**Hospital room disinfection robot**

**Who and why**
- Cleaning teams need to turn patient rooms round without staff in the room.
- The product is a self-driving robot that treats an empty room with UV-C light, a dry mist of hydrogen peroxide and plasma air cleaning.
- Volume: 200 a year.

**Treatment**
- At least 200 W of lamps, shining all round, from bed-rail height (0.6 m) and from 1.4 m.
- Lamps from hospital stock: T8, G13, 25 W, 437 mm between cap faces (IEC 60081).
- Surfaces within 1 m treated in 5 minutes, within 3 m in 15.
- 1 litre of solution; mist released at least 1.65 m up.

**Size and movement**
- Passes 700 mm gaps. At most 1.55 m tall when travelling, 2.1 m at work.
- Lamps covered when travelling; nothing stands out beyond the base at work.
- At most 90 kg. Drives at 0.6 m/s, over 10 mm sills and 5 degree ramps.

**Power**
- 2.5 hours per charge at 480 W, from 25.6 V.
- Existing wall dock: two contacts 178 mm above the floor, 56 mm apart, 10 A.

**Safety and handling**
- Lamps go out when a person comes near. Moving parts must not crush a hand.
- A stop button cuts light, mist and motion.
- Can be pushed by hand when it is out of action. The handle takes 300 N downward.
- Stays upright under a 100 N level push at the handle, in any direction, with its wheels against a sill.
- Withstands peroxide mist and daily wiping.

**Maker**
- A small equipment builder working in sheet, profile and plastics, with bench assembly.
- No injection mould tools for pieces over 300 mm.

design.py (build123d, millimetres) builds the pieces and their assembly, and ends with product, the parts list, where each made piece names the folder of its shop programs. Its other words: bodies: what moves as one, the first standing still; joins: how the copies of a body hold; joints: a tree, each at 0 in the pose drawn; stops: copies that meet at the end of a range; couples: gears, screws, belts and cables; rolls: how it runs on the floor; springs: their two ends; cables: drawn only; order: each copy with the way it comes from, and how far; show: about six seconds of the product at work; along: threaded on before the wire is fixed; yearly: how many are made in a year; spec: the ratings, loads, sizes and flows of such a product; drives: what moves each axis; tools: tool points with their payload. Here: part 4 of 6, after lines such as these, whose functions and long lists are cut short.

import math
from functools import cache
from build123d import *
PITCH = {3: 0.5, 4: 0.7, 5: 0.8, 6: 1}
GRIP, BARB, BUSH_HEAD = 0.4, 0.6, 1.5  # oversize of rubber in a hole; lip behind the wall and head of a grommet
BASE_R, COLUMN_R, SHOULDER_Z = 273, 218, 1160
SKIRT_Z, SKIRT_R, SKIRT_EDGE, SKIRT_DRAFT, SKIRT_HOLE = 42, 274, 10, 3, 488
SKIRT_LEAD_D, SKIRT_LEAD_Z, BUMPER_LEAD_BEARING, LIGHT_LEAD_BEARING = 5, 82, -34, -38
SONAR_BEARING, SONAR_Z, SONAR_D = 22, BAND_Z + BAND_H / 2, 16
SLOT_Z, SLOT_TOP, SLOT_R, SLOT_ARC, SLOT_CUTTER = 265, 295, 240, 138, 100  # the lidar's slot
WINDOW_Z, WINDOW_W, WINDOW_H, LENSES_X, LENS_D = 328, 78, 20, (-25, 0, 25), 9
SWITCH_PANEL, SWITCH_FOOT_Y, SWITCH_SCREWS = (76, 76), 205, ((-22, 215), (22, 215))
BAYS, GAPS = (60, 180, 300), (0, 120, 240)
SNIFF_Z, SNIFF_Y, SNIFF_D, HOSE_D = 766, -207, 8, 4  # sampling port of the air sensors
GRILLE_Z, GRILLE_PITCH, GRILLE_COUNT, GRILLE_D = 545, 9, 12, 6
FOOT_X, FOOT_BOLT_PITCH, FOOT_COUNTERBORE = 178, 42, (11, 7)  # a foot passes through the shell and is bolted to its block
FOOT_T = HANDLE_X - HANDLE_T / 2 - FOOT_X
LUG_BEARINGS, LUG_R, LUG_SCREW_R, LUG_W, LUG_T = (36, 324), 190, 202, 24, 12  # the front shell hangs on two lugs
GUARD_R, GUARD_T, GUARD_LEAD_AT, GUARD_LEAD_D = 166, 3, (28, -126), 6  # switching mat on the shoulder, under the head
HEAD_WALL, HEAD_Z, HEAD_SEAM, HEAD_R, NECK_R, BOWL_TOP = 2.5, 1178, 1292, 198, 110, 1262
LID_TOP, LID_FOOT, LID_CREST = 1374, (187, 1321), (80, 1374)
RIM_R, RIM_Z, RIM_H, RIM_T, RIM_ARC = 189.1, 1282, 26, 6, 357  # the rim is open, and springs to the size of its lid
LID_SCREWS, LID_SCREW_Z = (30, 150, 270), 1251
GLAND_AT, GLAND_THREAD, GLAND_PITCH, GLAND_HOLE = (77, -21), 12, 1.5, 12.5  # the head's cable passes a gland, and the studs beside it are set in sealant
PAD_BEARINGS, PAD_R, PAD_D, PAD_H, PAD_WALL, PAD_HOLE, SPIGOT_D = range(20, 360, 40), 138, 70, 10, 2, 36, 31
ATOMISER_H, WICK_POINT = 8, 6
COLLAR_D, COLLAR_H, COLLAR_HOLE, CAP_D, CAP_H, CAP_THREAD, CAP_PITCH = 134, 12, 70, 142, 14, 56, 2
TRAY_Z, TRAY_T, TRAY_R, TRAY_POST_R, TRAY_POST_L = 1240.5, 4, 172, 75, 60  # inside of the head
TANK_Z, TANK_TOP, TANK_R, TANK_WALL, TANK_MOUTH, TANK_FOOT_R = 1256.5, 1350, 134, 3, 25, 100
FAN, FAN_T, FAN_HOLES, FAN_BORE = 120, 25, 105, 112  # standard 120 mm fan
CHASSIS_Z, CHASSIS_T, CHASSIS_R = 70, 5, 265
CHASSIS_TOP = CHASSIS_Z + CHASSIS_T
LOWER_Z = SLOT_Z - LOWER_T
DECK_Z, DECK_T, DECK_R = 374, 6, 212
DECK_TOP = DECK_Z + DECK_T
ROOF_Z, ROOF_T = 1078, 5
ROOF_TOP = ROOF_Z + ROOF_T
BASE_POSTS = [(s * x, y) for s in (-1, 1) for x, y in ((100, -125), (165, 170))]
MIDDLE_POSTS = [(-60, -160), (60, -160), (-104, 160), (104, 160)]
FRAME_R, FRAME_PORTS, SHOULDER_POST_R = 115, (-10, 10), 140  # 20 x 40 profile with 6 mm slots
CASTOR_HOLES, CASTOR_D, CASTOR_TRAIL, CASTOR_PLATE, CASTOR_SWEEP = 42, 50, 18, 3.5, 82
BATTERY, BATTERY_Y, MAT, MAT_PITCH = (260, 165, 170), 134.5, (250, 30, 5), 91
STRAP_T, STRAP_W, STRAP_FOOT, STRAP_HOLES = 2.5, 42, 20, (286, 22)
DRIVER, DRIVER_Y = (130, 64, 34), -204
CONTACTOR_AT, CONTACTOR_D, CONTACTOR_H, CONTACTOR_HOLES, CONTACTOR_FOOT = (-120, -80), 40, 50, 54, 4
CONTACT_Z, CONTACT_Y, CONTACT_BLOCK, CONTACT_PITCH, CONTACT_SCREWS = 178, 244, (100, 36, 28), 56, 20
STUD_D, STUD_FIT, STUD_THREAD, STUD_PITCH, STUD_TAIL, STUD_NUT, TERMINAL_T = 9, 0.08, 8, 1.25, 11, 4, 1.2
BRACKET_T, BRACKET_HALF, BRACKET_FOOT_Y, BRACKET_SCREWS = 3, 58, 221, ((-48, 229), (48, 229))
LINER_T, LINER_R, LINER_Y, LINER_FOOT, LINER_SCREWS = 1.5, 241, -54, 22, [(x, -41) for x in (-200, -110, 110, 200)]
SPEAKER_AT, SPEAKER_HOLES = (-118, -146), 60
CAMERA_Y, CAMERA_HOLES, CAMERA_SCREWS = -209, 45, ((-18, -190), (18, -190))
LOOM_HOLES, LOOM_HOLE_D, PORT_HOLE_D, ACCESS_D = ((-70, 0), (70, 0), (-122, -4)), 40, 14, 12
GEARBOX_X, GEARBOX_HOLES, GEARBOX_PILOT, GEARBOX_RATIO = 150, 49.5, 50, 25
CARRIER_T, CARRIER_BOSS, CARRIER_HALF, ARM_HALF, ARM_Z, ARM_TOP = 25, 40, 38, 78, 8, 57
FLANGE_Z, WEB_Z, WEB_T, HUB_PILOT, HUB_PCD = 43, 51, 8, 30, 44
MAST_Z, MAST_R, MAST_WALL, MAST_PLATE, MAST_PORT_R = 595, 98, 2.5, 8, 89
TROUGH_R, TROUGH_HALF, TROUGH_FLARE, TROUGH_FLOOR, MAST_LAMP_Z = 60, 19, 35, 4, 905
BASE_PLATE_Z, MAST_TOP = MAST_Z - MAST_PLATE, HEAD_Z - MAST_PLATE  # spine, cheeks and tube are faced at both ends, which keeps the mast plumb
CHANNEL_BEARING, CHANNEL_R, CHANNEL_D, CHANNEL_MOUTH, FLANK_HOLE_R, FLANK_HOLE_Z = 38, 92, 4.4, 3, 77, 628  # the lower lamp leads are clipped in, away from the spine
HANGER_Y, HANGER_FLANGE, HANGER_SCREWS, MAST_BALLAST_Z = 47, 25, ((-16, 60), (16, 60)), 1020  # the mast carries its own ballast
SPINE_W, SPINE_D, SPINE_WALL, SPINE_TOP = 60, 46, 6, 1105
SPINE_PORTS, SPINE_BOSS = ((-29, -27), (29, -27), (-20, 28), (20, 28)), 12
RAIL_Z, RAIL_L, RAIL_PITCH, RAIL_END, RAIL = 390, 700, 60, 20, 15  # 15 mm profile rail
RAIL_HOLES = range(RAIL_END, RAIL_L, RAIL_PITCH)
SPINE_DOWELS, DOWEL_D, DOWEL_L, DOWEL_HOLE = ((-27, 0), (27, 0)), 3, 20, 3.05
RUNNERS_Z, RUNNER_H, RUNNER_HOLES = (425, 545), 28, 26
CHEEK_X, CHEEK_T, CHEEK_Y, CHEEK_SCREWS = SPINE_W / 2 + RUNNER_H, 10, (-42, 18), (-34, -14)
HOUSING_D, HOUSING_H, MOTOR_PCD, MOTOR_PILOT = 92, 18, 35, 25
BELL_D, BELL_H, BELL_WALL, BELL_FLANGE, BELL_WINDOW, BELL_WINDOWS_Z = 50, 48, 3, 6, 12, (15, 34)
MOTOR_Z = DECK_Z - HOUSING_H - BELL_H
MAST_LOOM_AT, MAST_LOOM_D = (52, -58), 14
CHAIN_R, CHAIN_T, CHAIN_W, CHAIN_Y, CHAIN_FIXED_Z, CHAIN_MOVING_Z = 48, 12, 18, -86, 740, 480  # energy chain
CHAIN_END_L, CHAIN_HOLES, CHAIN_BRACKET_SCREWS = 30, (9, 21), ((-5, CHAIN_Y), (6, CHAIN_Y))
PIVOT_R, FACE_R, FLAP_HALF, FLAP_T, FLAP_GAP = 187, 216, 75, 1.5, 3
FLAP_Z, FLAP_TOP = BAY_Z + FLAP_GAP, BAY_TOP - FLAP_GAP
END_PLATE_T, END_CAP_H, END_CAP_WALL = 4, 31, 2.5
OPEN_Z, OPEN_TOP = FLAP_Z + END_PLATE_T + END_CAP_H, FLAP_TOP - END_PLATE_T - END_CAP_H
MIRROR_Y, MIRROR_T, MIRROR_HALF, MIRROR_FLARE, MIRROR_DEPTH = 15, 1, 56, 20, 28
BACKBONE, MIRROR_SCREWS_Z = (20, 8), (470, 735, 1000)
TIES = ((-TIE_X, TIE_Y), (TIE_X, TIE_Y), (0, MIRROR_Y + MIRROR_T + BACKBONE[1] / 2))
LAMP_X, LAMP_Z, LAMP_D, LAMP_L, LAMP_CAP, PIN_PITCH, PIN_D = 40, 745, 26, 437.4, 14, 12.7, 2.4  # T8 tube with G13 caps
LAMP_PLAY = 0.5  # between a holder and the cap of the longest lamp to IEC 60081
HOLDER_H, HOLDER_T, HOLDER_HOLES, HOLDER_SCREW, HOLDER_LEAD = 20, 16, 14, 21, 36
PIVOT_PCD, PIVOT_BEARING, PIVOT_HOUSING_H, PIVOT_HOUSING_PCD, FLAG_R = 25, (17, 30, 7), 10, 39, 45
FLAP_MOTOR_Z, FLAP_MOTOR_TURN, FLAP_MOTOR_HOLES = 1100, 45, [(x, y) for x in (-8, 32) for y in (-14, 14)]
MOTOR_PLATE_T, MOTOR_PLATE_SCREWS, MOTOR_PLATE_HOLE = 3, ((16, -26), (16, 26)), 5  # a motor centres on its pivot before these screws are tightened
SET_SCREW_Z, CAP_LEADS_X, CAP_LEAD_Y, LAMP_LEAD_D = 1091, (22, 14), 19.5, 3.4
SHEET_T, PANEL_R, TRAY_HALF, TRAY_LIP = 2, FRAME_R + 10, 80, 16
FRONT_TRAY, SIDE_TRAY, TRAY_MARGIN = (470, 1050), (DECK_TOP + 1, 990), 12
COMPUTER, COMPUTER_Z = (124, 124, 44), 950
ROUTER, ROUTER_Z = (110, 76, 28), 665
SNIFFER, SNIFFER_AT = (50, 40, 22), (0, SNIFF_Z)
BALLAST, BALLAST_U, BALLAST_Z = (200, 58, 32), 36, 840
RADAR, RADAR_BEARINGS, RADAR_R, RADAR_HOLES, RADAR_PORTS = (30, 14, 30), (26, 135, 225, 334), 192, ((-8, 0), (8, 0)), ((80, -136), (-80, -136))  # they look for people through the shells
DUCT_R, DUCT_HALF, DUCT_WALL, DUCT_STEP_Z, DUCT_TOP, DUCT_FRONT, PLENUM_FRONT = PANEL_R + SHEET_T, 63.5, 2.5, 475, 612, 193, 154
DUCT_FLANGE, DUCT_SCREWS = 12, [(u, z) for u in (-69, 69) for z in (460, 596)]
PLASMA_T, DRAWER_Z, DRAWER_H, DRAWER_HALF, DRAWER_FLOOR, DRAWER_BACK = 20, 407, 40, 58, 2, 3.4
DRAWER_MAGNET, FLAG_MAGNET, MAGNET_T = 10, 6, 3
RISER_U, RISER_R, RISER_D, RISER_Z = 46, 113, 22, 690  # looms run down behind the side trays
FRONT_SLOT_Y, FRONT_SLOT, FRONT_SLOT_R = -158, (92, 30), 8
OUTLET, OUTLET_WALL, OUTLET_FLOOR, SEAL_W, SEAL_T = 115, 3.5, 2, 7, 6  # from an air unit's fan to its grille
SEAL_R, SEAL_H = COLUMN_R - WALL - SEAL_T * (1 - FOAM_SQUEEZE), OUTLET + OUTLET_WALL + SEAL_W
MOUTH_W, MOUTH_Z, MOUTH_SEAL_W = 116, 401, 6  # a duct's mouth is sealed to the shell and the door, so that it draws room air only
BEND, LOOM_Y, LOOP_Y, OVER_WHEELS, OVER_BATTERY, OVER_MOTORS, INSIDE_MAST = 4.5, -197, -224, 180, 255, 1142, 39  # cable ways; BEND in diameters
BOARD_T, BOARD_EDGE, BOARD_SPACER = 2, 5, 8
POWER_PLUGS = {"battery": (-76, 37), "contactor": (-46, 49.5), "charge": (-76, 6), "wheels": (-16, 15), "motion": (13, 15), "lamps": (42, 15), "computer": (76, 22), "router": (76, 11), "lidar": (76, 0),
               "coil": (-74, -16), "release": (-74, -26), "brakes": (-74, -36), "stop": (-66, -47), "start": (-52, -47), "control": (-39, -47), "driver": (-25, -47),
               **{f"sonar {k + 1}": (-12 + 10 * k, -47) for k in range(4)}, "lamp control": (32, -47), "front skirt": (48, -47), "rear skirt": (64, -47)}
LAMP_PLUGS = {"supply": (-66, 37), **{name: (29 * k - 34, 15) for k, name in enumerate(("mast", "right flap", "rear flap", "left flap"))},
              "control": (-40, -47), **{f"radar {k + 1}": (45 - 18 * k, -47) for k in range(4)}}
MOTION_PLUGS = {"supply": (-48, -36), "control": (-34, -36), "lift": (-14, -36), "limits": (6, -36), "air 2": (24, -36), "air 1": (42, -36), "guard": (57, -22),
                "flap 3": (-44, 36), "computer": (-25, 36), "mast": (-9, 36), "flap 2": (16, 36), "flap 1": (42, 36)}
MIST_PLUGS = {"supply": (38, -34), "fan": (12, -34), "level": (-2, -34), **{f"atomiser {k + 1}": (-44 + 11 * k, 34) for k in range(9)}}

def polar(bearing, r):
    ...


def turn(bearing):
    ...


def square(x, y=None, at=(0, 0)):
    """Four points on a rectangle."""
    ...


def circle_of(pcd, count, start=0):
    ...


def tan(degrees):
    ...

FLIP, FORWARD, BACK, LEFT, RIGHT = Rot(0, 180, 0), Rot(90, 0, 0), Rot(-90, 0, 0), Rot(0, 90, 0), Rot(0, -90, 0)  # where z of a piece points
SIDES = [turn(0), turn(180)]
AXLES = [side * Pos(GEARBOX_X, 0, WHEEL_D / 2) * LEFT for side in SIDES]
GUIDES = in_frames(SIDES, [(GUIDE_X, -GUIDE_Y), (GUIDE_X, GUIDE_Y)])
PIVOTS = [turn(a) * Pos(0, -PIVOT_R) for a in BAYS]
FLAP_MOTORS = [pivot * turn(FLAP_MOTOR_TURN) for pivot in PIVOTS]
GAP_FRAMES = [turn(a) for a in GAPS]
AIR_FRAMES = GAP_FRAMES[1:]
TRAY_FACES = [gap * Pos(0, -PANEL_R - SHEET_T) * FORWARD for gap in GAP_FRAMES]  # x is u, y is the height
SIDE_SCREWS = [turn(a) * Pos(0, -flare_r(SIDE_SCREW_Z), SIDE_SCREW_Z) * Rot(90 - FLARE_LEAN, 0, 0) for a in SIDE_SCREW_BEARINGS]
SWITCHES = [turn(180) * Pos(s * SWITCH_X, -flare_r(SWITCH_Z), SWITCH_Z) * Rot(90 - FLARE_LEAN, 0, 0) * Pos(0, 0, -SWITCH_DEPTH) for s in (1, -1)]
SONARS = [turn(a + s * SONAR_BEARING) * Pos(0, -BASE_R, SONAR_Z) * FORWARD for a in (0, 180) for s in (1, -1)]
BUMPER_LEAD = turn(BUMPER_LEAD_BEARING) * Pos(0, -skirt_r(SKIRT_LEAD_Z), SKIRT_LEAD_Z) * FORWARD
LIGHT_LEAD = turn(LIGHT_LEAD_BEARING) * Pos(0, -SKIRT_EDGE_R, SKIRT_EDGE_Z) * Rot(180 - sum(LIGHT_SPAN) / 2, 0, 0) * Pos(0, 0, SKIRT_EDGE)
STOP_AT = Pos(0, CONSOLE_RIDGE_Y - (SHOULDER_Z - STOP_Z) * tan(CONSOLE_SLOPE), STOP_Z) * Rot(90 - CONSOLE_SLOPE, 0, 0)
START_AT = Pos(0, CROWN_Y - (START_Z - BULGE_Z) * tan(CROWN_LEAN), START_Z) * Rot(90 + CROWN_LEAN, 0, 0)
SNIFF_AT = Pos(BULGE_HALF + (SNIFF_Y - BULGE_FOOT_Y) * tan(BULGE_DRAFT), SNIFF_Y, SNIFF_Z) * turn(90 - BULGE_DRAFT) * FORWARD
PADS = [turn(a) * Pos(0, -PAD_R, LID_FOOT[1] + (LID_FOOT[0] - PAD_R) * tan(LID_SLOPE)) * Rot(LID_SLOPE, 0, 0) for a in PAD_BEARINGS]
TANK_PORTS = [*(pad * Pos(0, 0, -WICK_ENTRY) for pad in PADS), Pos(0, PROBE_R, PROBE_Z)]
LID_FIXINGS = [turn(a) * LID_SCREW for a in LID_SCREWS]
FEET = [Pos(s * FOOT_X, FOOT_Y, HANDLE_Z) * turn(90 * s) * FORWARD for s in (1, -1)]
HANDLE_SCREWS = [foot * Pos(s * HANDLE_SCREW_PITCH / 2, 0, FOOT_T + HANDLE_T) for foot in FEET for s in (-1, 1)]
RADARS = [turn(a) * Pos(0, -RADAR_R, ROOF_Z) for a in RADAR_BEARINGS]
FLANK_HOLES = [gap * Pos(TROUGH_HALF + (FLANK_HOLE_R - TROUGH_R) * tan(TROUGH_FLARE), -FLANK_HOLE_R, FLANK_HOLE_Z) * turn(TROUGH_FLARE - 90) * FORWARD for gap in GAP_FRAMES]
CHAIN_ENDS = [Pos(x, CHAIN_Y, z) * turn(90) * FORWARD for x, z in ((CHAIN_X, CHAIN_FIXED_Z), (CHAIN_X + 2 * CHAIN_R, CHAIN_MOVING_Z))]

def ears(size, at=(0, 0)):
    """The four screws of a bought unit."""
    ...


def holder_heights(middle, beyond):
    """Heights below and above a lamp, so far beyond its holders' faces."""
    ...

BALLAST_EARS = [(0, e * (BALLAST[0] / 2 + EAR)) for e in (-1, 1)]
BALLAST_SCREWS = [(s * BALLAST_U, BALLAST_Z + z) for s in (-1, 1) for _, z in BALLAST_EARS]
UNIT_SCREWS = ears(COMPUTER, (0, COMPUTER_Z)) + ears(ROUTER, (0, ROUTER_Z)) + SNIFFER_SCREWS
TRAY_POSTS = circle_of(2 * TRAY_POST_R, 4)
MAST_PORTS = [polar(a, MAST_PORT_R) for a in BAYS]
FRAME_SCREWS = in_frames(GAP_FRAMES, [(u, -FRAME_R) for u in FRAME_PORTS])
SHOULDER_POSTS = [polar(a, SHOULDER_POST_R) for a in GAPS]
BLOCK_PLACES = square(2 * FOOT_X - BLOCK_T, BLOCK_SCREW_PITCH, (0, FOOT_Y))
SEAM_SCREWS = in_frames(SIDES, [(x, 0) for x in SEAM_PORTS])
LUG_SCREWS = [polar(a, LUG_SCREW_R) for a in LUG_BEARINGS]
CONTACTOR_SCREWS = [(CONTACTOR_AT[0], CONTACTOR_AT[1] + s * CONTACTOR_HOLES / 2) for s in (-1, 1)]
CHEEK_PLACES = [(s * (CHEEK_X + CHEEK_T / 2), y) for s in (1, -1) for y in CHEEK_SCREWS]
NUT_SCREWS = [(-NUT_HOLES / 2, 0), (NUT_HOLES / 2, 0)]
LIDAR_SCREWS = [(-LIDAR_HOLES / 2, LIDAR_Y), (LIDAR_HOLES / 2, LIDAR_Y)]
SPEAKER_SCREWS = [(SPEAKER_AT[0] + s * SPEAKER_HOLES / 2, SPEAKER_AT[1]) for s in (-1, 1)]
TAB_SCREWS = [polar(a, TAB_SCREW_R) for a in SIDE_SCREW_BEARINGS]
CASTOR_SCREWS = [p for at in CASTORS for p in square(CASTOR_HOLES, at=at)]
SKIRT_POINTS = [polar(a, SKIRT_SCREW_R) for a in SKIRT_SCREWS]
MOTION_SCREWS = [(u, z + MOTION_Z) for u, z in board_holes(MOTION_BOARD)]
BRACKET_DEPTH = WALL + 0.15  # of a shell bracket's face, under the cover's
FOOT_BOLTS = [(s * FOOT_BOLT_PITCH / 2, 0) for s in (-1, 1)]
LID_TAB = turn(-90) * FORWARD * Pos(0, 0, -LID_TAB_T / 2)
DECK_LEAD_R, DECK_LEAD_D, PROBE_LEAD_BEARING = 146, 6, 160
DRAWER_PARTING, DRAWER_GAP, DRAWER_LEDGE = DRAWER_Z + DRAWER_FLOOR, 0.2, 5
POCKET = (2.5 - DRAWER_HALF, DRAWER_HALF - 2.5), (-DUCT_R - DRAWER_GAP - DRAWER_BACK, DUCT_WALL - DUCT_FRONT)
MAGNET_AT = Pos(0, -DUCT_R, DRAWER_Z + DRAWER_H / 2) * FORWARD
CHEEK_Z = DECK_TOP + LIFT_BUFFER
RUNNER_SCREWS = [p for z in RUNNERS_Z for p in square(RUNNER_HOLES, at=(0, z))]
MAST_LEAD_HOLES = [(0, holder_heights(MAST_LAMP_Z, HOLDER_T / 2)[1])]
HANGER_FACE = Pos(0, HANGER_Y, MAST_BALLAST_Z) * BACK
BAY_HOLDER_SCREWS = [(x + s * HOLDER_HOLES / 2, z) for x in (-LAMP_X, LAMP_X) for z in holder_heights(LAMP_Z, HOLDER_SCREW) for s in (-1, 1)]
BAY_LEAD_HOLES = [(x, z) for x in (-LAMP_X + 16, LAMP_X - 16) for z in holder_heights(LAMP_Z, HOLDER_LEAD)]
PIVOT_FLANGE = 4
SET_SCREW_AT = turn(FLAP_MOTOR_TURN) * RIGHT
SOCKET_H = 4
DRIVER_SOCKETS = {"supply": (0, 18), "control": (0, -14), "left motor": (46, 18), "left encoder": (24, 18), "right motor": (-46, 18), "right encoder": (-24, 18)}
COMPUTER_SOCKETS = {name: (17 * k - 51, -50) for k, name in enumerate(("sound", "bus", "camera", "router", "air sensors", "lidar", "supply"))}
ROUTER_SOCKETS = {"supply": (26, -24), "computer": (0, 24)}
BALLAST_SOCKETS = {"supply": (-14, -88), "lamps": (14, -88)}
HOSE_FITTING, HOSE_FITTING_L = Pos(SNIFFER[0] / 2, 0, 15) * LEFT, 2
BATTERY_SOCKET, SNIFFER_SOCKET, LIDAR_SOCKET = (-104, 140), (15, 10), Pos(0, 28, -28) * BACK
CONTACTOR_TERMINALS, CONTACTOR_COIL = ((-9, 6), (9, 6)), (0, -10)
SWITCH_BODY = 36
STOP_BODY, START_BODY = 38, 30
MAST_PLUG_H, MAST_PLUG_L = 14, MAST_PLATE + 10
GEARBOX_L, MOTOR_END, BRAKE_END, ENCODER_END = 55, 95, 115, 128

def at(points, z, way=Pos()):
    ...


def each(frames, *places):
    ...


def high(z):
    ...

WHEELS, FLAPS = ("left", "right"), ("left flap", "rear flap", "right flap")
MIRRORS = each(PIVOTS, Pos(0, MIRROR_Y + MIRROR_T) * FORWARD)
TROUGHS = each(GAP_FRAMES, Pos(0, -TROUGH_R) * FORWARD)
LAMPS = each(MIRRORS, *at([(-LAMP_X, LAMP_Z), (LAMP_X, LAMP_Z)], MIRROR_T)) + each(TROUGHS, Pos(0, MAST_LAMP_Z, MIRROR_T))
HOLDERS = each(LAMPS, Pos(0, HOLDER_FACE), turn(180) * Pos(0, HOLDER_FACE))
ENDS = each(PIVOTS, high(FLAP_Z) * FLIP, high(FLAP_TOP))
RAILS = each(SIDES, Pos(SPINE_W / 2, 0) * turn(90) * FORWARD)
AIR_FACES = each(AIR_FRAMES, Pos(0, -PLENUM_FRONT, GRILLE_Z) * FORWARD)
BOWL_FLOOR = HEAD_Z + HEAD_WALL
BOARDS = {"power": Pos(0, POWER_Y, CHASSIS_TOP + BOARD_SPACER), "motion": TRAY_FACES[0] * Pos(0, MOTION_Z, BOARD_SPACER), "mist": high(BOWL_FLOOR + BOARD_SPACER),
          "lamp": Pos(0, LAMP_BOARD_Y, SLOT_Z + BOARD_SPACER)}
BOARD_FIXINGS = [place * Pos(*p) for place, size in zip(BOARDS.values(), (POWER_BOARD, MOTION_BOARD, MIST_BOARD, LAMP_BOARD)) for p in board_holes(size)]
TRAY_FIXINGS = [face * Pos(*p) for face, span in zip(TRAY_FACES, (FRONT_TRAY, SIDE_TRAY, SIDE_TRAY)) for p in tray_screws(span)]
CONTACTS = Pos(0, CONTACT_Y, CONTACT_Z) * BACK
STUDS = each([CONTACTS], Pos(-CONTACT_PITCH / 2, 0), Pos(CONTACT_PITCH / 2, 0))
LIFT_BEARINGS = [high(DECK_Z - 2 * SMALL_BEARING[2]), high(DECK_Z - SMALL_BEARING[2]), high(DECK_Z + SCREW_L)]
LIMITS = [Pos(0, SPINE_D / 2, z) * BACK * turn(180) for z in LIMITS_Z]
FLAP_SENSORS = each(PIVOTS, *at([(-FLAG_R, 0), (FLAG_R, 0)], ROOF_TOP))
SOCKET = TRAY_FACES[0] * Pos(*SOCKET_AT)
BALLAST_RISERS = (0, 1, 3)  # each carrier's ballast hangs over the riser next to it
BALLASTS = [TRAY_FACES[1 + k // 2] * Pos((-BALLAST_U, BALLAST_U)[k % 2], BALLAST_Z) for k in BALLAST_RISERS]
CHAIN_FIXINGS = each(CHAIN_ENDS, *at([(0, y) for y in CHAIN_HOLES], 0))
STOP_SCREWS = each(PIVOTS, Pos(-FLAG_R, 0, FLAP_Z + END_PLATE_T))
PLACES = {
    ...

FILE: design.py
    # column
    "Bay deck": [high(DECK_Z)], "Top deck": [high(ROOF_Z)], "Frame post": each(GAP_FRAMES, Pos(0, -FRAME_R, DECK_TOP)), "Shoulder post": at(SHOULDER_POSTS, ROOF_TOP),
    "Front tray": TRAY_FACES[:1], "Side tray": TRAY_FACES[1:], "Slot nut": TRAY_FIXINGS, "Ballast": BALLASTS, "Radar": RADARS,
    "Computer": [TRAY_FACES[0] * Pos(0, COMPUTER_Z)], "Router": [TRAY_FACES[0] * Pos(0, ROUTER_Z)], "Air sensors": [TRAY_FACES[0] * Pos(*SNIFFER_AT)],
    "Air duct": AIR_FRAMES, "Plasma unit": AIR_FACES, "Fan": [*each(AIR_FACES, high(PLASMA_T)), high(TRAY_Z) * FLIP], "Duct insert": each(AIR_FACES, *at(square(FAN_HOLES), 0)),
    "Fan outlet": each(AIR_FACES, high(PLASMA_T + FAN_T)), "Outlet seal": each(AIR_FRAMES, high(GRILLE_Z - SEAL_H / 2)), "Intake seal": each(AIR_FRAMES, high(MOUTH_Z - MOUTH_SEAL_W)),
    "Filter drawer": AIR_FRAMES, "Filter": each(AIR_FRAMES, Pos(0, sum(POCKET[1]) / 2, DRAWER_PARTING)),
    "Magnet": each(PIVOTS, Pos(FLAG_R, 0, FLAP_TOP - MAGNET_T)), "Drawer magnet": each(AIR_FRAMES, MAGNET_AT), "Tray magnet": each(AIR_FRAMES, MAGNET_AT * high(-SHEET_T)),
    # grommets
    "Loom bush": at(LOOM_HOLES, SLOT_Z), "Port bush": at([MAST_PORTS[1], *RADAR_PORTS], DECK_Z, FLIP), "Slot edging": at([(0, FRONT_SLOT_Y)], DECK_TOP),
    "Riser bush": each(AIR_FRAMES, *at([(-RISER_U, -RISER_R), (RISER_U, -RISER_R)], DECK_Z, FLIP)), "Tray bush": each(TRAY_FACES[1:], Pos(-RISER_U, RISER_Z), Pos(RISER_U, RISER_Z)),
    "Pivot bush": each(PIVOTS, high(FLAP_Z + 3)), "Reflector bush": each(MIRRORS, *at(BAY_LEAD_HOLES, 0, FLIP)), "Head gland": at([GLAND_AT], BOWL_FLOOR), "Mast bush": FLANK_HOLES,
    # lift and mast
    "Spine": [high(DECK_TOP)], "Spine cap": [high(SPINE_TOP)], "Rail": each(RAILS, Pos(0, RAIL_Z)), "Runner": each(RAILS, *at([(0, z) for z in RUNNERS_Z], 0)), "Limit sensor": LIMITS,
    "Lift housing": [high(DECK_Z)], "Lift bearing outer ring": LIFT_BEARINGS, "Lift bearing inner ring": LIFT_BEARINGS, "Lock nut": LIFT_BEARINGS[:1],
    "Dowel": at(SPINE_DOWELS, DECK_Z - 2 * DOWEL_D), "Motor bell": [high(MOTOR_Z)], "Lift motor": [high(MOTOR_Z)], "Lift motor shaft": [high(MOTOR_Z)], "Coupling": [high(MOTOR_Z + 10)],
    "Lead screw": [high(DECK_Z)], "Lead nut": [high(BASE_PLATE_Z)], "Lift cheek": [Pos(s * (CHEEK_X + CHEEK_T / 2), 0, CHEEK_Z) for s in (1, -1)],
    "Lift buffer": [*at([(x, sum(CHEEK_Y) / 2) for x, y in CHEEK_PLACES[::2]], DECK_TOP, FLIP), Pos(0, -24, SPINE_TOP)],
    "Mast base": [high(BASE_PLATE_Z)], "Mast tube": [high(MAST_Z)], "Mast top": [high(MAST_TOP)], "Mast reflector": TROUGHS,
    "Mast plug": at([MAST_LOOM_AT], MAST_Z), "Plug nut": at([MAST_LOOM_AT], BASE_PLATE_Z, FLIP),
    "Ballast hanger": [high(MAST_TOP)], "Mast ballast": [HANGER_FACE], "Chain bracket": [high(BASE_PLATE_Z)], "Chain end": CHAIN_ENDS,
    # lamps and their carriers
    "UV lamp": each(LAMPS, Pos(0, LAMP_CAP - LAMP_L / 2, HOLDER_H) * BACK), "Lamp cap": each(HOLDERS, Pos(0, -LAMP_PLAY, HOLDER_H) * BACK), "Lamp holder": HOLDERS,
    "End cap": each(PIVOTS, high(OPEN_Z) * FLIP, high(OPEN_TOP)), "End plate": each(PIVOTS, high(FLAP_Z + END_PLATE_T) * FLIP, high(FLAP_TOP - END_PLATE_T)),
    "Edge rail": each(PIVOTS, high(OPEN_Z), high(OPEN_TOP) * FLIP), "Backbone": each(PIVOTS, Pos(*TIES[2], OPEN_Z)), "Bay reflector": MIRRORS,
    "Flap": each(PIVOTS, Pos(0, -PIVOT_R, FLAP_Z) * turn(180)), "Lower pivot": ENDS[::2], "Upper pivot": ENDS[1::2], "Stop nut": each(STOP_SCREWS, high(-END_PLATE_T) * FLIP),
    "Pivot housing": each(PIVOTS, high(DECK_TOP)), "Pivot bearing outer ring": each(PIVOTS, high(DECK_TOP)), "Pivot bearing inner ring": each(PIVOTS, high(DECK_TOP)),
    "Flap bush": each(PIVOTS, high(ROOF_TOP) * FLIP), "Flap motor": each(FLAP_MOTORS, high(FLAP_MOTOR_Z)), "Flap motor shaft": each(FLAP_MOTORS, high(FLAP_MOTOR_Z)),
    "Motor plate": each(FLAP_MOTORS, high(FLAP_MOTOR_Z - MOTOR_PLATE_T)), "Motor spacer": each(FLAP_MOTORS, *at(MOTOR_PLATE_SCREWS, ROOF_TOP)), "Flap sensor": FLAP_SENSORS, "Sensor nut": FLAP_SENSORS,
    # head
    "Head bowl": [Pos()], "Head lid": [Pos()], "Head rim": [high(RIM_Z)], "Lid tab": each(map(turn, LID_SCREWS), LID_TAB),
    "Nozzle pad": PADS, "Atomiser": PADS, "Filler collar": [high(LID_TOP)], "Filler cap": [high(LID_TOP + COLLAR_H)],
    "Deck spacer": at(TRAY_POSTS, BOWL_FLOOR), "Fan deck": [high(TRAY_Z)], "Reservoir": [Pos()], "Reservoir foot": at(circle_of(2 * TANK_FOOT_R, 4, 45), TRAY_Z + TRAY_T, FLIP),
    "Tank pin": at(TRAY_POSTS[:2], TRAY_Z + TRAY_T), "Pad seal": PADS, "Wick seal": TANK_PORTS, "Filler gasket": [high(TANK_TOP)], "Level probe": [TANK_PORTS[-1] * high(BUSH_HEAD)],
}

# Screws by their size, then by what they fasten. Those that go into metal have a locking patch.
HOLDER_FIXINGS = each(HOLDERS, *at([(-HOLDER_HOLES / 2, HOLDER_SCREW), (HOLDER_HOLES / 2, HOLDER_SCREW)], 3))
SCREWS = {
    "ISO7380 M3x6": {"boards": each(BOARD_FIXINGS, high(BOARD_T)), "camera": [Pos(s * CAMERA_HOLES / 2, CAMERA_Y + SHEET_T, WINDOW_Z) * BACK for s in (-1, 1)],
                     "bay holders": HOLDER_FIXINGS[:24], "chain ends": each(CHAIN_FIXINGS, high(SHEET_T))},
    "ISO7380 M3x8": {"pivots": each(ENDS, *at(circle_of(PIVOT_PCD, 3), PIVOT_FLANGE)), "limit sensors": each(LIMITS, high(4)), "mast holders": HOLDER_FIXINGS[24:],
                     "speaker": at(SPEAKER_SCREWS, SLOT_TOP + LINER_T + 5)},
    "ISO7380 M4x6": {"wheel driver": at(ears(DRIVER, (0, DRIVER_Y)), CHASSIS_TOP + SHEET_T), "liner": at(LINER_SCREWS, SLOT_Z + LINER_T), "shell brackets": at(TAB_SCREWS, SLOT_Z + SHEET_T),
                     "camera bracket": at(CAMERA_SCREWS, SLOT_TOP, FLIP), "ballasts": each([*BALLASTS, HANGER_FACE], *at(BALLAST_EARS, SHEET_T)), "front units": each(TRAY_FACES[:1], *at(UNIT_SCREWS, SHEET_T))},
    "ISO7380 M4x8": {"lidar": at(LIDAR_SCREWS, LOWER_Z - 4, FLIP), "ducts": each(TRAY_FACES[1:], *at(DUCT_SCREWS, DUCT_WALL)), "lift motor": at(circle_of(MOTOR_PCD, 4), MOTOR_Z + BELL_WALL),
                     "skirt spacers": each(SIDES, *at(SKIRT_POINTS, SKIRT_Z, FLIP)), "shell sides": SIDE_SCREWS, "reflectors": each(MIRRORS, *at([(0, z) for z in MIRROR_SCREWS_Z], MIRROR_T)),
                     "contactor": at(CONTACTOR_SCREWS, CHASSIS_TOP + CONTACTOR_FOOT), "switch panel": at(SWITCH_SCREWS, LOWER_Z, FLIP),
                     "hanger": at(HANGER_SCREWS, MAST_TOP - SHEET_T, FLIP), "chain bracket": at(CHAIN_BRACKET_SCREWS, BASE_PLATE_Z - SHEET_T, FLIP)},
    "ISO7380 M4x10": {"shoulder": at(SHOULDER_POSTS, SHOULDER_Z), "fan deck": at(TRAY_POSTS[2:], TRAY_Z + TRAY_T), "camera bracket top": at(CAMERA_SCREWS, DECK_TOP), "radars": each(RADARS, *at(RADAR_HOLES, ROOF_T)),
                      "flap motors": each(FLAP_MOTORS, *at(FLAP_MOTOR_HOLES, FLAP_MOTOR_Z - MOTOR_PLATE_T, FLIP)), "motor plates": each(FLAP_MOTORS, *at(MOTOR_PLATE_SCREWS, FLAP_MOTOR_Z))},
    "ISO7380 M4x12": {"shoulder posts": at(SHOULDER_POSTS, ROOF_Z, FLIP), "contact block": each([CONTACTS], *at([(0, -CONTACT_SCREWS / 2), (0, CONTACT_SCREWS / 2)], -BRACKET_T, FLIP)),
                      "skirts": each(SIDES, *at(SKIRT_POINTS, CHASSIS_TOP))},
    "ISO7380 M4x16": {"pivot housings": each(PIVOTS, *at(circle_of(PIVOT_HOUSING_PCD, 3, 180), DECK_TOP + PIVOT_HOUSING_H)), "lugs": at(LUG_SCREWS, ROOF_TOP + LUG_T),
                      "seam feet": at(SEAM_SCREWS, DECK_Z, FLIP), "seam heads": at(SEAM_SCREWS, ROOF_TOP)},
    "ISO7380 M5x8": {"castors": at(CASTOR_SCREWS, CHASSIS_Z - CASTOR_PLATE, FLIP), "strap": at(square(*STRAP_HOLES, (0, BATTERY_Y)), CHASSIS_TOP + STRAP_T),
                     "contact bracket": at(BRACKET_SCREWS, CHASSIS_TOP + BRACKET_T), "trays": TRAY_FIXINGS},
    "ISO7380 M5x16": {"frame feet": at(FRAME_SCREWS, DECK_Z, FLIP), "frame heads": at(FRAME_SCREWS, ROOF_TOP)},
    "ISO7380 M5x20": {"mast base": at(CHEEK_PLACES, MAST_Z), "mast tube": at(MAST_PORTS, BASE_PLATE_Z, FLIP), "handle": HANDLE_SCREWS},
    "ISO7380 M6x16": {"chassis posts": at(GUIDES + BASE_POSTS, CHASSIS_Z, FLIP), "lower deck": at(GUIDES + BASE_POSTS, SLOT_Z), "middle posts": at(MIDDLE_POSTS, LOWER_Z, FLIP),
                      "bay deck": at(MIDDLE_POSTS, DECK_TOP), "handle blocks": at(BLOCK_PLACES, ROOF_Z, FLIP), "hubs": each(AXLES, *at(circle_of(HUB_PCD, 4, 45), WEB_Z + WEB_T))},
    "ISO7380 M6x20": {"spine cap": at(SPINE_PORTS, SPINE_TOP + MAST_PLATE)},
    "ISO4762 M4x14": {"runners": each(RAILS, *at(RUNNER_SCREWS, RUNNER_H + CHEEK_T)), "lead nut": at(NUT_SCREWS, MAST_Z)},
    "ISO4762 M4x16": {"rails": each(RAILS, *at([(0, RAIL_Z + z) for z in RAIL_HOLES], RAIL - 5))},
    "ISO4762 M4x55": {"air fans": each(AIR_FACES, *at(square(FAN_HOLES), PLASMA_T + FAN_T + OUTLET_FLOOR))},
    "ISO4762 M5x35": {"gearboxes": each(AXLES, *at(square(GEARBOX_HOLES), CARRIER_T))},
    "ISO4762 M6x40": {"handle feet": each(FEET, *at(FOOT_BOLTS, FOOT_T - FOOT_COUNTERBORE[1]))},
    "ISO4762 M6x45": {"spine": at(SPINE_PORTS, MOTOR_Z + BELL_H - BELL_FLANGE, FLIP)},
    "ISO4017 M6x35": {"flap stops": STOP_SCREWS},  # class 10.9
    "ISO10642 M4x45": {"carrier ties": each(ENDS, *at(TIES, 0))},
    "ISO10642 M5x20": {"mast top": at(MAST_PORTS, HEAD_Z)},
    "ISO4026 M4x5": {"flap shafts": each(PIVOTS, high(SET_SCREW_Z) * SET_SCREW_AT * high(8))},
    "TAPPING 2.9x9.5": {"lid": LID_FIXINGS},
    "TAPPING 4.8x13": {"mist fan": at(square(FAN_HOLES), TRAY_Z + TRAY_T)},
}
SCREW_NAMES = {size: {"ISO7380": "Button screw", "ISO4762": "Cap screw", "ISO4017": "Hexagon screw", "ISO10642": "Countersunk screw", "ISO4026": "Set screw", "TAPPING": "Tapping screw"}[size.split()[0]] + " " + size.split()[1] for size in SCREWS}
# The clinch nuts of each sheet, by their size.
CLINCH_NUTS = {
    **{f"Bay reflector-{n}": {3: each([mirror], *at(BAY_HOLDER_SCREWS, 0, FLIP))} for n, mirror in enumerate(MIRRORS, 1)},
    "Front tray-1": {3: each(TRAY_FACES[:1], *at(MOTION_SCREWS, -SHEET_T, FLIP)) + each(CHAIN_FIXINGS[:2], high(-SHEET_T) * FLIP), 4: each(TRAY_FACES[:1], *at(UNIT_SCREWS, -SHEET_T, FLIP))},
    **{f"Side tray-{n}": {4: each([TRAY_FACES[n]], *at(BALLAST_SCREWS[2 * n - 2:] + DUCT_SCREWS, -SHEET_T, FLIP))} for n in (1, 2)},
    "Slot liner-1": {3: at(SPEAKER_SCREWS, SLOT_TOP, FLIP)},
    "Camera bracket-1": {4: at(CAMERA_SCREWS, SLOT_TOP + LINER_T + SHEET_T) + at(CAMERA_SCREWS, DECK_Z - SHEET_T, FLIP)},
    **{f"Shell bracket-{n}": {4: [screw * high(-BRACKET_DEPTH - SHEET_T) * FLIP]} for n, screw in enumerate(SIDE_SCREWS, 1)},
    "Switch panel-1": {4: at(SWITCH_SCREWS, SLOT_Z + SHEET_T)},
    "Ballast hanger-1": {4: each([HANGER_FACE], *at(BALLAST_EARS, -SHEET_T, FLIP))},
    "Chain bracket-1": {3: each(CHAIN_FIXINGS[2:], high(-SHEET_T) * FLIP)},
}


def listed(name, places):
    """Adds copies of a piece to PLACES, and gives their names."""
    before = len(PLACES.setdefault(name, []))
    PLACES[name] += places
    return [f"{name}-{before + k + 1}" for k in range(len(places))]


FASTENS = {use: listed(SCREW_NAMES[size], places) for size, uses in SCREWS.items() for use, places in uses.items()}
CLINCHED = {sheet: [c for d, places in nuts.items() for c in listed(f"Clinch nut M{d}", places)] for sheet, nuts in CLINCH_NUTS.items()}


def copies(*names):
    return [f"{name}-{k + 1}" for name in names for k in range(len(PLACES[name]))]


def share(names, k, count):
    """The k-th of so many equal shares."""
    return names[k * len(names) // count:(k + 1) * len(names) // count]


def shares(k, count, *names):
    """That share of the copies of each piece, or of the screws of each use."""
    return [c for name in names for c in share(FASTENS.get(name) or copies(name), k, count)]


def place_of(copy):
    name, _, number = copy.rpartition("-")
    return PLACES[name][int(number) - 1]


def point(place, *xyz):
    return [round(v, 3) for v in (place * Pos(*xyz)).position] if xyz else [round(v, 3) for v in place.position]


def way_of(place, *xyz):
    return [round(v, 5) for v in (place * Pos(*(xyz or (0, 0, 1)))).position - place.position]

# ---------------------------------------------------------------- cables
def cable(d, colour, *way, radius=None):
    """A cable from corner to corner, bent round each; a name says which body carries the corners after it."""
    body, corners = "frame", []
    for item in way:
        if isinstance(item, str):
            body = item
        else:
            corners.append((body, Vector(*item)))
    legs = [b - a for (_, a), (_, b) in zip(corners, corners[1:])]
    wanted = [0, *((radius or BEND * d) * tan(a.get_angle(b) / 2) for a, b in zip(legs, legs[1:])), 0]
    room = [min(1, (leg.length - 0.5) / (a + b or 1e-6)) for leg, a, b in zip(legs, wanted, wanted[1:])]
    reach = [0, *(w * min(pair) for w, pair in zip(wanted[1:], zip(room, room[1:]))), 0]
    through = [[corners[k + end][0], corners[k + end][1] + leg.normalized() * reach[k + end] * (1 - 2 * end), leg.normalized()] for k, leg in enumerate(legs) for end in (0, 1)]
    through = [p for p, before in zip(through, [None, *through]) if before is None or (p[1] - before[1]).length > 0.1]
    return {"d": d, "finish": f"{colour} rubber", "through": [[name, [round(v, 2) for v in p], [round(v, 4) for v in heading]] for name, p, heading in through]}


def via(place, *points):
    return [point(place, *p) for p in points]


def out_of(place, socket, face, rise, beside=0):
    """From a socket straight out of a unit's face."""
    return via(place, (socket[0] + beside, socket[1], face), (socket[0] + beside, socket[1], face + rise))


def power(plug, z, beside=0):
    return out_of(BOARDS["power"], POWER_PLUGS[plug], BOARD_T, z - CHASSIS_TOP - BOARD_SPACER - BOARD_T, beside)


def motion(plug, beside=0):
    return out_of(BOARDS["motion"], MOTION_PLUGS[plug], BOARD_T, 30, beside)


def mist(plug, rise):
    return out_of(BOARDS["mist"], MIST_PLUGS[plug], BOARD_T, rise)


def lamp(plug, z):
    return out_of(BOARDS["lamp"], LAMP_PLUGS[plug], BOARD_T, z - SLOT_Z - BOARD_SPACER - BOARD_T)


def contactor(terminal, z):
    return out_of(place_of("Contactor-1"), terminal, CONTACTOR_H + SOCKET_H, z - CHASSIS_TOP - CONTACTOR_H - SOCKET_H)


def driver(socket, z, beside=0):
    return out_of(place_of("Wheel driver-1"), DRIVER_SOCKETS[socket], DRIVER[2] + SOCKET_H, z - CHASSIS_TOP - DRIVER[2] - SOCKET_H, beside)


def computer(socket, rise=22):
    return out_of(place_of("Computer-1"), COMPUTER_SOCKETS[socket], COMPUTER[2] + SOCKET_H, rise)


def router(socket, rise):
    return out_of(place_of("Router-1"), ROUTER_SOCKETS[socket], ROUTER[2] + SOCKET_H, rise)


def lower_deck(side, dx, dy, low, top):
    """Up through a loom hole of the lower deck."""
    x, y = LOOM_HOLES[side > 0]
    return [(x + dx, y + dy, low), (x + dx, y + dy, top)]


def inner_row(x, z):
    """Up through the slot of the bay deck, to the motion board."""
    return [(x, FRONT_SLOT_Y + 7, z), (x, FRONT_SLOT_Y + 7, DECK_TOP + 40)]


def outer_row(x, z, y=LOOM_Y):
    """Up through the slot of the bay deck, and on in front of the electronics."""
    return [(x, FRONT_SLOT_Y - 7, z), (x, FRONT_SLOT_Y - 7, DECK_TOP + 30), (x, y, FRONT_TRAY[0])]


def service_loop(x, beside, top, drop=200):
    """From the loom forward into the panel's bulge, down, and up again."""
    return [(x, LOOM_Y, top), (x, LOOP_Y, top), (x, LOOP_Y, top - drop), (beside, LOOP_Y, top - drop), (beside, LOOP_Y, top - 40)]


def riser(k, du, dr, dz, front, z):
    """From the front of a side tray through its hole, and down behind it to under the bay deck; k counts the four risers."""
    u = (-RISER_U, RISER_U)[k % 2] + du
    return via(AIR_FRAMES[k // 2], (u, -front, RISER_Z + dz), (u, -RISER_R - dr, RISER_Z + dz), (u, -RISER_R - dr, z))


def ballast(k, socket, front, beside=0):
    face = BALLAST[2] + SOCKET_H
    return out_of(BALLASTS[k], BALLAST_SOCKETS[socket], face, front - DUCT_R - face, beside)


def round_mast(start, end, r, z):
    count = math.ceil(abs(end - start) / 35)
    return [(*polar(start + (end - start) * k / count, r), z) for k in range(count + 1) if start < 340]


def base_cables():
    lidar = place_of("Lidar-1") * LIDAR_SOCKET
    plus, minus = (out_of(place_of("Battery-1") * Pos(0, -BATTERY[1] / 2) * FORWARD, BATTERY_SOCKET, SOCKET_H, 70, beside) for beside in (-4, 4))
    (x, y), z = LOOM_HOLES[2], plus[0][2]
    into, out = (via(SWITCHES[0], (0, v, -SWITCH_BODY - 24), (0, v, -SWITCH_BODY)) for v in (-5, 5))
    yield cable(7, "red", plus[0], (x + 7, y + 3, z), (x + 7, y + 3, 298), (x, into[0][1], 284), *into, radius=24)
    yield cable(7, "red", *out[::-1], (x - 10, out[0][1], 294), (x - 6, y - 5, 308), (x - 6, y - 5, 196), *power("battery", 196, -3.5)[::-1], radius=24)
    yield cable(7, "black", *minus, *power("battery", z, 3.5)[::-1])
    for terminal, beside, z in zip(CONTACTOR_TERMINALS, (3.6, -3.6), (176, 164)):
        yield cable(6, "red", *contactor(terminal, z), (-80, -54, z), *power("contactor", z, beside)[::-1])
    yield cable(4, "yellow", *contactor(CONTACTOR_COIL, 148), *power("coil", 148)[::-1])
    yield cable(4, "black", *via(SWITCHES[1], (0, 0, -SWITCH_BODY), (0, 0, -SWITCH_BODY - 18)), (70, 180, 296), (90, 130, 302), *lower_deck(1, 6, 8, 204, 302)[::-1], *power("release", 204)[::-1])
    for stud, colour, beside in zip(STUDS, ("black", "red"), (-2.5, 2.5)):
        x, y, z = point(stud, 0, -7, -STUD_NUT - TERMINAL_T / 2)
        yield cable(4, colour, (x, y, z), (x, y, z + 10), (x, y - 8, z + 30), (x, y - 8, OVER_BATTERY), (x, -40, OVER_BATTERY), *power("charge", OVER_BATTERY, beside)[::-1])
    yield cable(6, "red", *power("wheels", 142), *driver("supply", 142)[::-1])
    yield cable(3, "grey", *power("driver", 130), *driver("control", 130)[::-1])
    for axle, side in zip(AXLES, ("left", "right")):
        inward = -1 if side == "left" else 1
        for d, colour, length, r, end in ((6, "orange", MOTOR_END - 20, 35, driver(f"{side} motor", 166)), (3, "black", BRAKE_END - 10, 28, power("brakes", 154, -2.5 * inward)),
                                          (4, "green", ENCODER_END - 6, 20, driver(f"{side} encoder", 134))):
            x, y, top = point(axle, -r, 0, -length)
            yield cable(d, colour, f"{side} wheel unit", (x, y, top), (x, y - 8, end[1][2]), "frame", *end[::-1])
    # Each sonar's lead has a loop, so that it is plugged in while its cover stands 200 mm off.
    for sonar, n in zip(SONARS[:2], (3, 2)):
        yield cable(2.5, "grey", *via(sonar, (0, 0, -18), (0, 0, -32), (0, 120, -32), (0, 120, -58), (0, 6, -58)), *power(f"sonar {n}", SONAR_Z + 6)[::-1])
    for sonar, n, s in zip(SONARS[2:], (1, 4), (-1, 1)):
        loop = [(s * x, 227, z) for x, z in ((68, SONAR_Z + 120), (68, 105), (44, 105), (44, OVER_BATTERY))]
        yield cable(2.5, "grey", *via(sonar, (0, 0, -18), (0, 0, -28), (0, 120, -28)), *loop, (s * 92, 30, OVER_BATTERY), (s * 86, -100, 226), *power(f"sonar {n}", 226)[::-1])
    # Bumper and light strip of each half of the skirt share a plug on the power board, and their leads lie above the chassis.
    for n, (lead, bearing, inward) in enumerate(((BUMPER_LEAD, BUMPER_LEAD_BEARING, 0), (LIGHT_LEAD, LIGHT_LEAD_BEARING, 5))):
        z, over, rise = SKIRT_LEAD_Z + 3 * n, OVER_WHEELS + 3 * n, 30 - n
        front = [*((*polar(a, 248), z) for a in (bearing, -15, 0, 15, rise)), (*polar(rise, 248), z + 30), *power("front skirt", z + 30, 2 - 4 * n)[::-1]]
        rear = [(*polar(180 + bearing, 240), z), (*polar(180 + bearing, 240), over), (141, 160, over), (141, -110, over), (110, -153, over), *power("rear skirt", over, 2 - 4 * n)[::-1]]
        for side, way in zip(SIDES, (front, rear)):
            start, inside = via(side * lead, (0, 0, 0), (0, 0, -inward))
            yield cable(2.5, "black", start, *([inside, (*inside[:2], z)] if inward else []), *way)
    socket = out_of(lidar, (0, 0), SOCKET_H, 20, -4)
    yield cable(3, "black", *power("lidar", socket[0][2]), *socket[::-1])
    socket = out_of(lidar, (0, 0), SOCKET_H, 50, 4)
    yield cable(4, "blue", *socket, *lower_deck(1, -12, -8, socket[0][2], 344), *outer_row(34, 344), *computer("lidar")[::-1])


def column_cables():
    yield cable(5, "red", *power("motion", 184), *lower_deck(-1, 12, -6, 184, 326), *inner_row(-38, 326), *motion("supply")[::-1])
    yield cable(3, "grey", *power("control", 176), *lower_deck(-1, 4, -12, 176, 336), *inner_row(-30, 336), *motion("control")[::-1])
    yield cable(4, "black", *power("computer", 196), *lower_deck(1, 6, -12, 196, 352), *outer_row(40, 352), *computer("supply")[::-1])
    yield cable(3, "black", *power("router", 188), *lower_deck(1, -3, -14, 188, 336), *outer_row(26, 336), *router("supply", 38)[::-1])
    # The leads of both buttons hang in loops behind the panel, so that they are plugged in while the front shell stands 320 mm off.
    stop, start = (out_of(button * FLIP, (0, 0), body + SOCKET_H, 16) for button, body in ((STOP_AT, STOP_BODY), (START_AT, START_BODY)))
    yield cable(4, "yellow", *power("stop", 192), *lower_deck(-1, -5, -12, 192, 344), *outer_row(-25, 344), *service_loop(-25, -52, 985), (-40, LOOM_Y, 1005), (*stop[1][:2], 1040), *stop[::-1])
    yield cable(3, "grey", *power("start", 200), *lower_deck(-1, -12, -6, 200, 352), *outer_row(-8, 352), *service_loop(-8, 18, 940), (*start[1][:2], 945), *start[::-1])
    yield cable(4, "black", (0, CAMERA_Y, WINDOW_Z), *outer_row(0, WINDOW_Z)[:2], (-17, LOOM_Y, 500), *computer("camera")[::-1])
    yield cable(2.5, "black", (*SPEAKER_AT, SLOT_TOP + LINER_T + 22), (*SPEAKER_AT, 358), (-45, -140, 358), *outer_row(-38, 358), *computer("sound")[::-1])
    yield cable(3, "grey", *motion("computer"), (-34, LOOM_Y, 680), *computer("bus")[::-1])
    yield cable(4, "blue", *router("computer", 38), *computer("router")[::-1])
    yield cable(3, "black", *out_of(place_of("Air sensors-1"), SNIFFER_SOCKET, SNIFFER[2] + SOCKET_H, 44), *computer("air sensors")[::-1])
    fitting = out_of(place_of("Air sensors-1") * HOSE_FITTING, (0, 0), HOSE_FITTING_L, 26)
    arch = [(80, -216, SNIFF_Z), (80, LOOP_Y, 950), (fitting[1][0], LOOP_Y, 950), (fitting[1][0], LOOP_Y, SNIFF_Z)]
    yield cable(HOSE_D, "white", *via(SNIFF_AT, (0, 0, 0), (0, 0, -10)), *arch, *fitting[::-1])
    yield cable(5, "orange", (19, 0, MOTOR_Z - 114), *lower_deck(1, -10, 4, MOTOR_Z - 114, 318), *inner_row(-14, 318), *motion("lift")[::-1])
    for k, limit in enumerate(LIMITS):
        x, y, z = point(limit, 0, -12, 3)
        lane, level, port = -10 * k, 356 - 6 * k, MAST_PORTS[1]
        yield cable(2.5, "grey", (x, y, z), (x, y, z - 12), (lane, y, z - 40 - 6 * (1 - k)), (lane, y, 410), (2 - 4 * k, port[1], 400), (2 - 4 * k, port[1], level), (56, 40, level), (52, -50, level),
                    *inner_row(4 + 4 * k, level), *motion("limits", 4 * k - 2)[::-1])
    guard = motion("guard")
    yield cable(3, "yellow", (*GUARD_LEAD_AT, SHOULDER_Z), (*GUARD_LEAD_AT, 1132), (40, -184, 1132), (40, -184, 1060), (58, -190, 1020), (58, -190, 620), *guard[::-1])
    for k, bay in enumerate(BAYS):  # over the motors and round the mast to the notch of the top deck
        side, z, y = ((1, OVER_MOTORS, -176), (-1, OVER_MOTORS + 4, -184), (-1, OVER_MOTORS, -176))[k]
        starts = [via(FLAP_MOTORS[k], (101, -3, FLAP_MOTOR_Z + 17), (119, -3, FLAP_MOTOR_Z + 17)), *(via(sensor, (0, 0, 18)) for sensor in FLAP_SENSORS[2 * k:2 * k + 2])]
        for n, (d, start, join) in enumerate(zip((3, 2.5, 2.5), starts, (bay + 40 - 22 * side, bay - 14, bay + 14))):
            lane, plug = side * (46 + 4 * n), motion(f"flap {k + 1}", side * 4 * (n - 1))
            yield cable(d, "grey" if n else "black", *start, (*start[-1][:2], z), *round_mast(join, 180 - 160 * side, 114 + 5 * n, z), (lane, y, z), (lane, y, 1060),
                        (lane + side * 16, y - 6, 1020), (lane + side * 16, y - 6, 720), (*plug[1][:2], 630), *plug[::-1])
    for k in (0, 1):
        for n, depth in enumerate((PLASMA_T / 2, PLASMA_T + FAN_T / 2)):
            side, u, z = 1 - 2 * k, (2 * k - 1) * (RISER_U - 4 * n), 364 - 4 * n
            yield cable(2.5, "black", point(AIR_FACES[k], u, FAN / 2, depth), *riser(3 * k, -1 - 3 * n, -6, -6, PLENUM_FRONT + depth, z), (side * 100, -70, z),
                        *inner_row((36, 16)[k] + 4 * n, z), *motion(f"air {k + 1}", 4 * n - 2)[::-1])


def lamp_cables():
    yield cable(6, "red", *power("lamps", 210), *lower_deck(-1, 5, 9, 210, 316), *lamp("supply", 316)[::-1])
    yield cable(3, "grey", *power("lamp control", 214), *lower_deck(-1, -5, 11, 214, 304), *lamp("control", 304)[::-1])
    for k, (flap, way) in enumerate(zip(FLAPS, BALLAST_RISERS)):
        yield cable(5, "red", *lamp(flap, 324), *riser(way, -5, 0, 0, 185, 324)[::-1], *ballast(k, "supply", 185)[::-1])
        for n, (du, dr) in enumerate(square(LAMP_LEAD_D + 0.1)):
            s, front, z = (-1, 1)[n // 2], 180 + 3.5 * n, 334 + 3.5 * n
            near, hole = (holder_heights(LAMP_Z, beyond)[n % 2] for beyond in (HOLDER_T, HOLDER_LEAD))
            x, lane = s * (LAMP_X - 16), s * CAP_LEADS_X[n % 2]
            yield cable(LAMP_LEAD_D, "white", *ballast(k, "lamps", front, 3.5 * n - 5.25), *riser(way, 3 + du, 3 + dr, 3 - dr, front, z), point(PIVOTS[k], du, dr, z), flap,
                        *via(PIVOTS[k], (du, dr, FLAP_Z + 17), (lane, CAP_LEAD_Y, OPEN_Z - 15), (lane, CAP_LEAD_Y, hole - 45), (x, MIRROR_Y + 9, hole - 20), (x, MIRROR_Y + 9, hole), (x, MIRROR_Y - 15, hole),
                             (x + 7 * s, MIRROR_Y - 15, near)), radius=11)
    for k, radar in enumerate(RADARS):
        start, z = out_of(radar * FLIP, (0, 0), RADAR[2] + SOCKET_H, 20), (346, 308, 312, 346)[k]
        down = riser(k, -2, -6, -6, 196, z) if k in (1, 2) else [(*RADAR_PORTS[k > 0], 980), (*RADAR_PORTS[k > 0], z), (RADAR_PORTS[k > 0][0], 30, z)]
        yield cable(3, "grey", *start, *down, *lamp(f"radar {k + 1}", z)[::-1])
    yield cable(5, "red", *lamp("mast", 332), (-95, 40, 332), (-110, -70, 332), *outer_row(10, 332, LOOM_Y + 10), (10, LOOM_Y + 10, 620), (-50, LOOM_Y + 22, 760), *via(SOCKET, (-3, 0, 46), (-3, 0, 14)))
    yield cable(4, "black", *motion("mast"), (-12, LOOM_Y + 26, 640), (-44, LOOM_Y + 30, 780), *via(SOCKET, (4, 0, 38), (4, 0, 14)))


def chain_loop(dx):
    """The energy chain's way."""
    fixed, moving = (point(end, 0, 0, CHAIN_T / 2 + dx) for end in CHAIN_ENDS)
    foot = CHAIN_MOVING_Z - CHAIN_R - 15
    return [fixed, (*fixed[:2], foot), (*moving[:2], foot), (*moving[:2], CHAIN_MOVING_Z - 10), "mast", moving]


def mast_cables():
    yield cable(CHAIN_T, "black", *chain_loop(0), radius=CHAIN_R)
    loop, (x, y, z), under = chain_loop(1), point(SOCKET, 0, -25, -12), MAST_Z - MAST_PLUG_L
    yield cable(6, "black", (x, y, z), (x, y, z - 18), (*loop[0][:2], z - 34), *loop, (*loop[-1][:2], under - 48), (*MAST_LOOM_AT, under - 20), (*MAST_LOOM_AT, under), radius=CHAIN_R)
    # Lamp voltage stays inside the mast. Its leads cross above the spine's cap, and the lower ones run down in the tube's channels.
    plug, (x, y) = place_of("Mast plug-1") * high(MAST_PLUG_H), polar(GAPS[1], INSIDE_MAST)
    supply, lamps = (HANGER_FACE * Pos(u, v - 6, BALLAST[2] + 2.2) for u, v in BALLAST_SOCKETS.values())
    start, end, z = point(plug, 4, 6, 0), point(supply), MAST_TOP - 8
    yield cable(4, "red", "mast", start, (*start[:2], z), (-x, y, z), (-x, HANGER_Y + 20, z), (*end[:2], z), end)
    for k, (gap, hole) in enumerate(zip(GAP_FRAMES, FLANK_HOLES)):
        round_hanger, top = [(x, HANGER_Y + 20), (x, y), (0, 0)], MAST_LEAD_HOLES[0][1]
        start, z = point(lamps, (0, -5, 5)[k], 0, 3), top + (-3.6, 0, 3.6)[k]
        yield cable(LAMP_LEAD_D, "white", "mast", start, *((*p, z) for p in (start[:2], *round_hanger[:2 + (k != 1)])), point(gap, 0, -TROUGH_R - MIRROR_T, top))
        start, z = point(lamps, (0, -5, 5)[k], 0, 0), top + (7.5, 15, 11.5)[k]
        mouth, channel = (polar(GAPS[k] + CHANNEL_BEARING, r) for r in (CHANNEL_R - 9, CHANNEL_R))
        across = (round_hanger[:2] + [(x + 6, -y - 16)], [], round_hanger)[k]
        yield cable(LAMP_LEAD_D, "white", "mast", start, *((*p, z) for p in (start[:2], *across, mouth)), (*mouth, z - 18), (*channel, z - 48), (*channel, FLANK_HOLE_Z + 48), (*mouth, FLANK_HOLE_Z + 18),
                    *via(hole, (0, 0, -23), (0, 0, 15)), point(gap, 6, -TROUGH_R - HOLDER_H, holder_heights(MAST_LAMP_Z, HOLDER_T)[0]))
    supply = mist("supply", 20)
    drip_loop = [(*MAST_LOOM_AT, 1110), (52, -30, 1110), (52, -30, 1060), (*GLAND_AT, 1060)]
    yield cable(4, "black", "mast", point(plug), *drip_loop, (*GLAND_AT, 1220), (74, -58, supply[1][2]), *supply[::-1])
    fan = via(place_of("Fan-3"), (-12, -FAN / 2, 18), (-12, -FAN / 2 - 16, 18))
    yield cable(2.5, "black", "mast", *fan, (*fan[1][:2], 1206), *mist("fan", 20)[::-1])
    probe, hole = via(place_of("Level probe-1"), (0, 0, 10), (0, 0, 22)), polar(PROBE_LEAD_BEARING, DECK_LEAD_R)
    yield cable(2.5, "grey", "mast", *probe, (*hole, 1316), (*hole, TRAY_Z - 10), (*polar(PROBE_LEAD_BEARING, 80), 1213), *mist("level", 22.5)[::-1])
    for k, (pad, a) in enumerate(zip(PADS, PAD_BEARINGS)):
        rise = 20 - 2 * abs(k - 4)
        slack = [(*polar(a + da, r), z) for da, r, z in ((0, 160, 1300), (-2, 180, 1256), (-17, 180, 1256), (-15, 152, 1256), (-9, 148, 1280), (0, DECK_LEAD_R, 1280))]  # lets the pad be drawn out with its wick
        yield cable(2.5, "white", "mast", *via(pad, (0, -7.5, -ATOMISER_H), (0, -7.5, -22)), *slack, (*polar(a, DECK_LEAD_R), TRAY_Z - 10), (*polar(a + 10 * (a == 180), 92), BOWL_FLOOR + 10 + rise),
                    *mist(f"atomiser {9 - k}", rise)[::-1])


# ---------------------------------------------------------------- pieces
def made(names, material, finish, **more):
    return {name: {"folder": name.lower().replace(" ", "_"), "material": material, "finish": finish, **more} for name in names.split(", ")}


def bought(name, finish, material, grams, **more):
    return {"bought": name, "finish": finish, "material": material, "grams": grams, **more}


def threads(d, points, start, end, pitch=None, male=False):
    return [{"male": male, "d": d, "pitch": pitch or PITCH[d], "from": [x, y, start], "to": [x, y, end]} for x, y in points]


def hex_spacer(d, length, stud, grams):
    return bought(f"hexagon spacer M{d} x {length:g}, male and female", "stainless steel", "stainless steel", grams,
                  threads=threads(d, MIDDLE, 0, -stud, male=True) + threads(d, MIDDLE, length, length - 2 * d))


MIDDLE = [(0, 0)]
WHITE, GREY, LIGHT_GREY = "#f2f3f1", "#8f918e", "#b9bbb8"
GEAR_MOTOR = "brushless gear motor 24 V 100 W, planetary gearbox 25:1, with spring brake 0.15 N m, Hall sensors and 1024-line encoder"
LIFT_MOTOR = "planetary gear motor 24 V 30 W, 8:1, with encoder"
FLAP_MOTOR = "worm gear motor 24 V 8 W, 100:1"
LEAD_SCREW = "lead screw Tr12x3 with machined ends and flanged bronze nut"
CASTOR = "heavy-duty swivel castor 50 mm, polyurethane, 80 kg"
STOP_BUTTON = "emergency stop button 22 mm, latching, two break contacts 24 V 3 A, with keyed socket"
LAMP = "UV-C lamp T8 G13 25 W, 253.7 nm, low ozone"
BEARINGS = {"Wheel": "6004", "Lift": "608", "Pivot": "6903"}

PIECES = {
    **made("Front shell, Rear shell, Front cover, Rear cover, Shoulder cover, Skirt, Console, Filter drawer", "ABS", f"{WHITE} paint"),
    **made("Front panel", "ABS", f"{GREY} paint"),
    **made("Band", "ABS", "black plastic"),
    **made("Shell lug, Shell strap, Seam hook, Seam tongue, Air duct, Fan outlet, Fan deck", "ABS", "white plastic"),
    **made("Camera window", "acrylic", "black plastic"),
    **made("Wiper", "rubber EPDM", "grey rubber"),
    **made("Wheel buffer", "rubber NBR", "black rubber"),
    **made("Battery mat", "foam", "dark grey foam"),  # closed-cell EPDM, 40 kPa as fitted
    **made("Outlet seal, Intake seal", "foam", "white foam"),  # soft polyurethane, 5 kPa as fitted
    **made("Filler gasket", "foam", "white foam"),  # closed-cell silicone
    **made("Tyre", "rubber NR", "grey rubber"),
    **made("Head bowl, Head lid, Head rim, Lid tab, Nozzle pad", "ASA", f"{WHITE} plastic"),
    **made("End cap", "ASA", f"{LIGHT_GREY} plastic"),
    **made("Filler collar", "PVC", f"{WHITE} plastic", threads=threads(CAP_THREAD, MIDDLE, COLLAR_H, -2, CAP_PITCH)),
    **made("Filler cap", "HDPE", f"{WHITE} plastic", threads=threads(CAP_THREAD, MIDDLE, -13, -4, CAP_PITCH, True)),
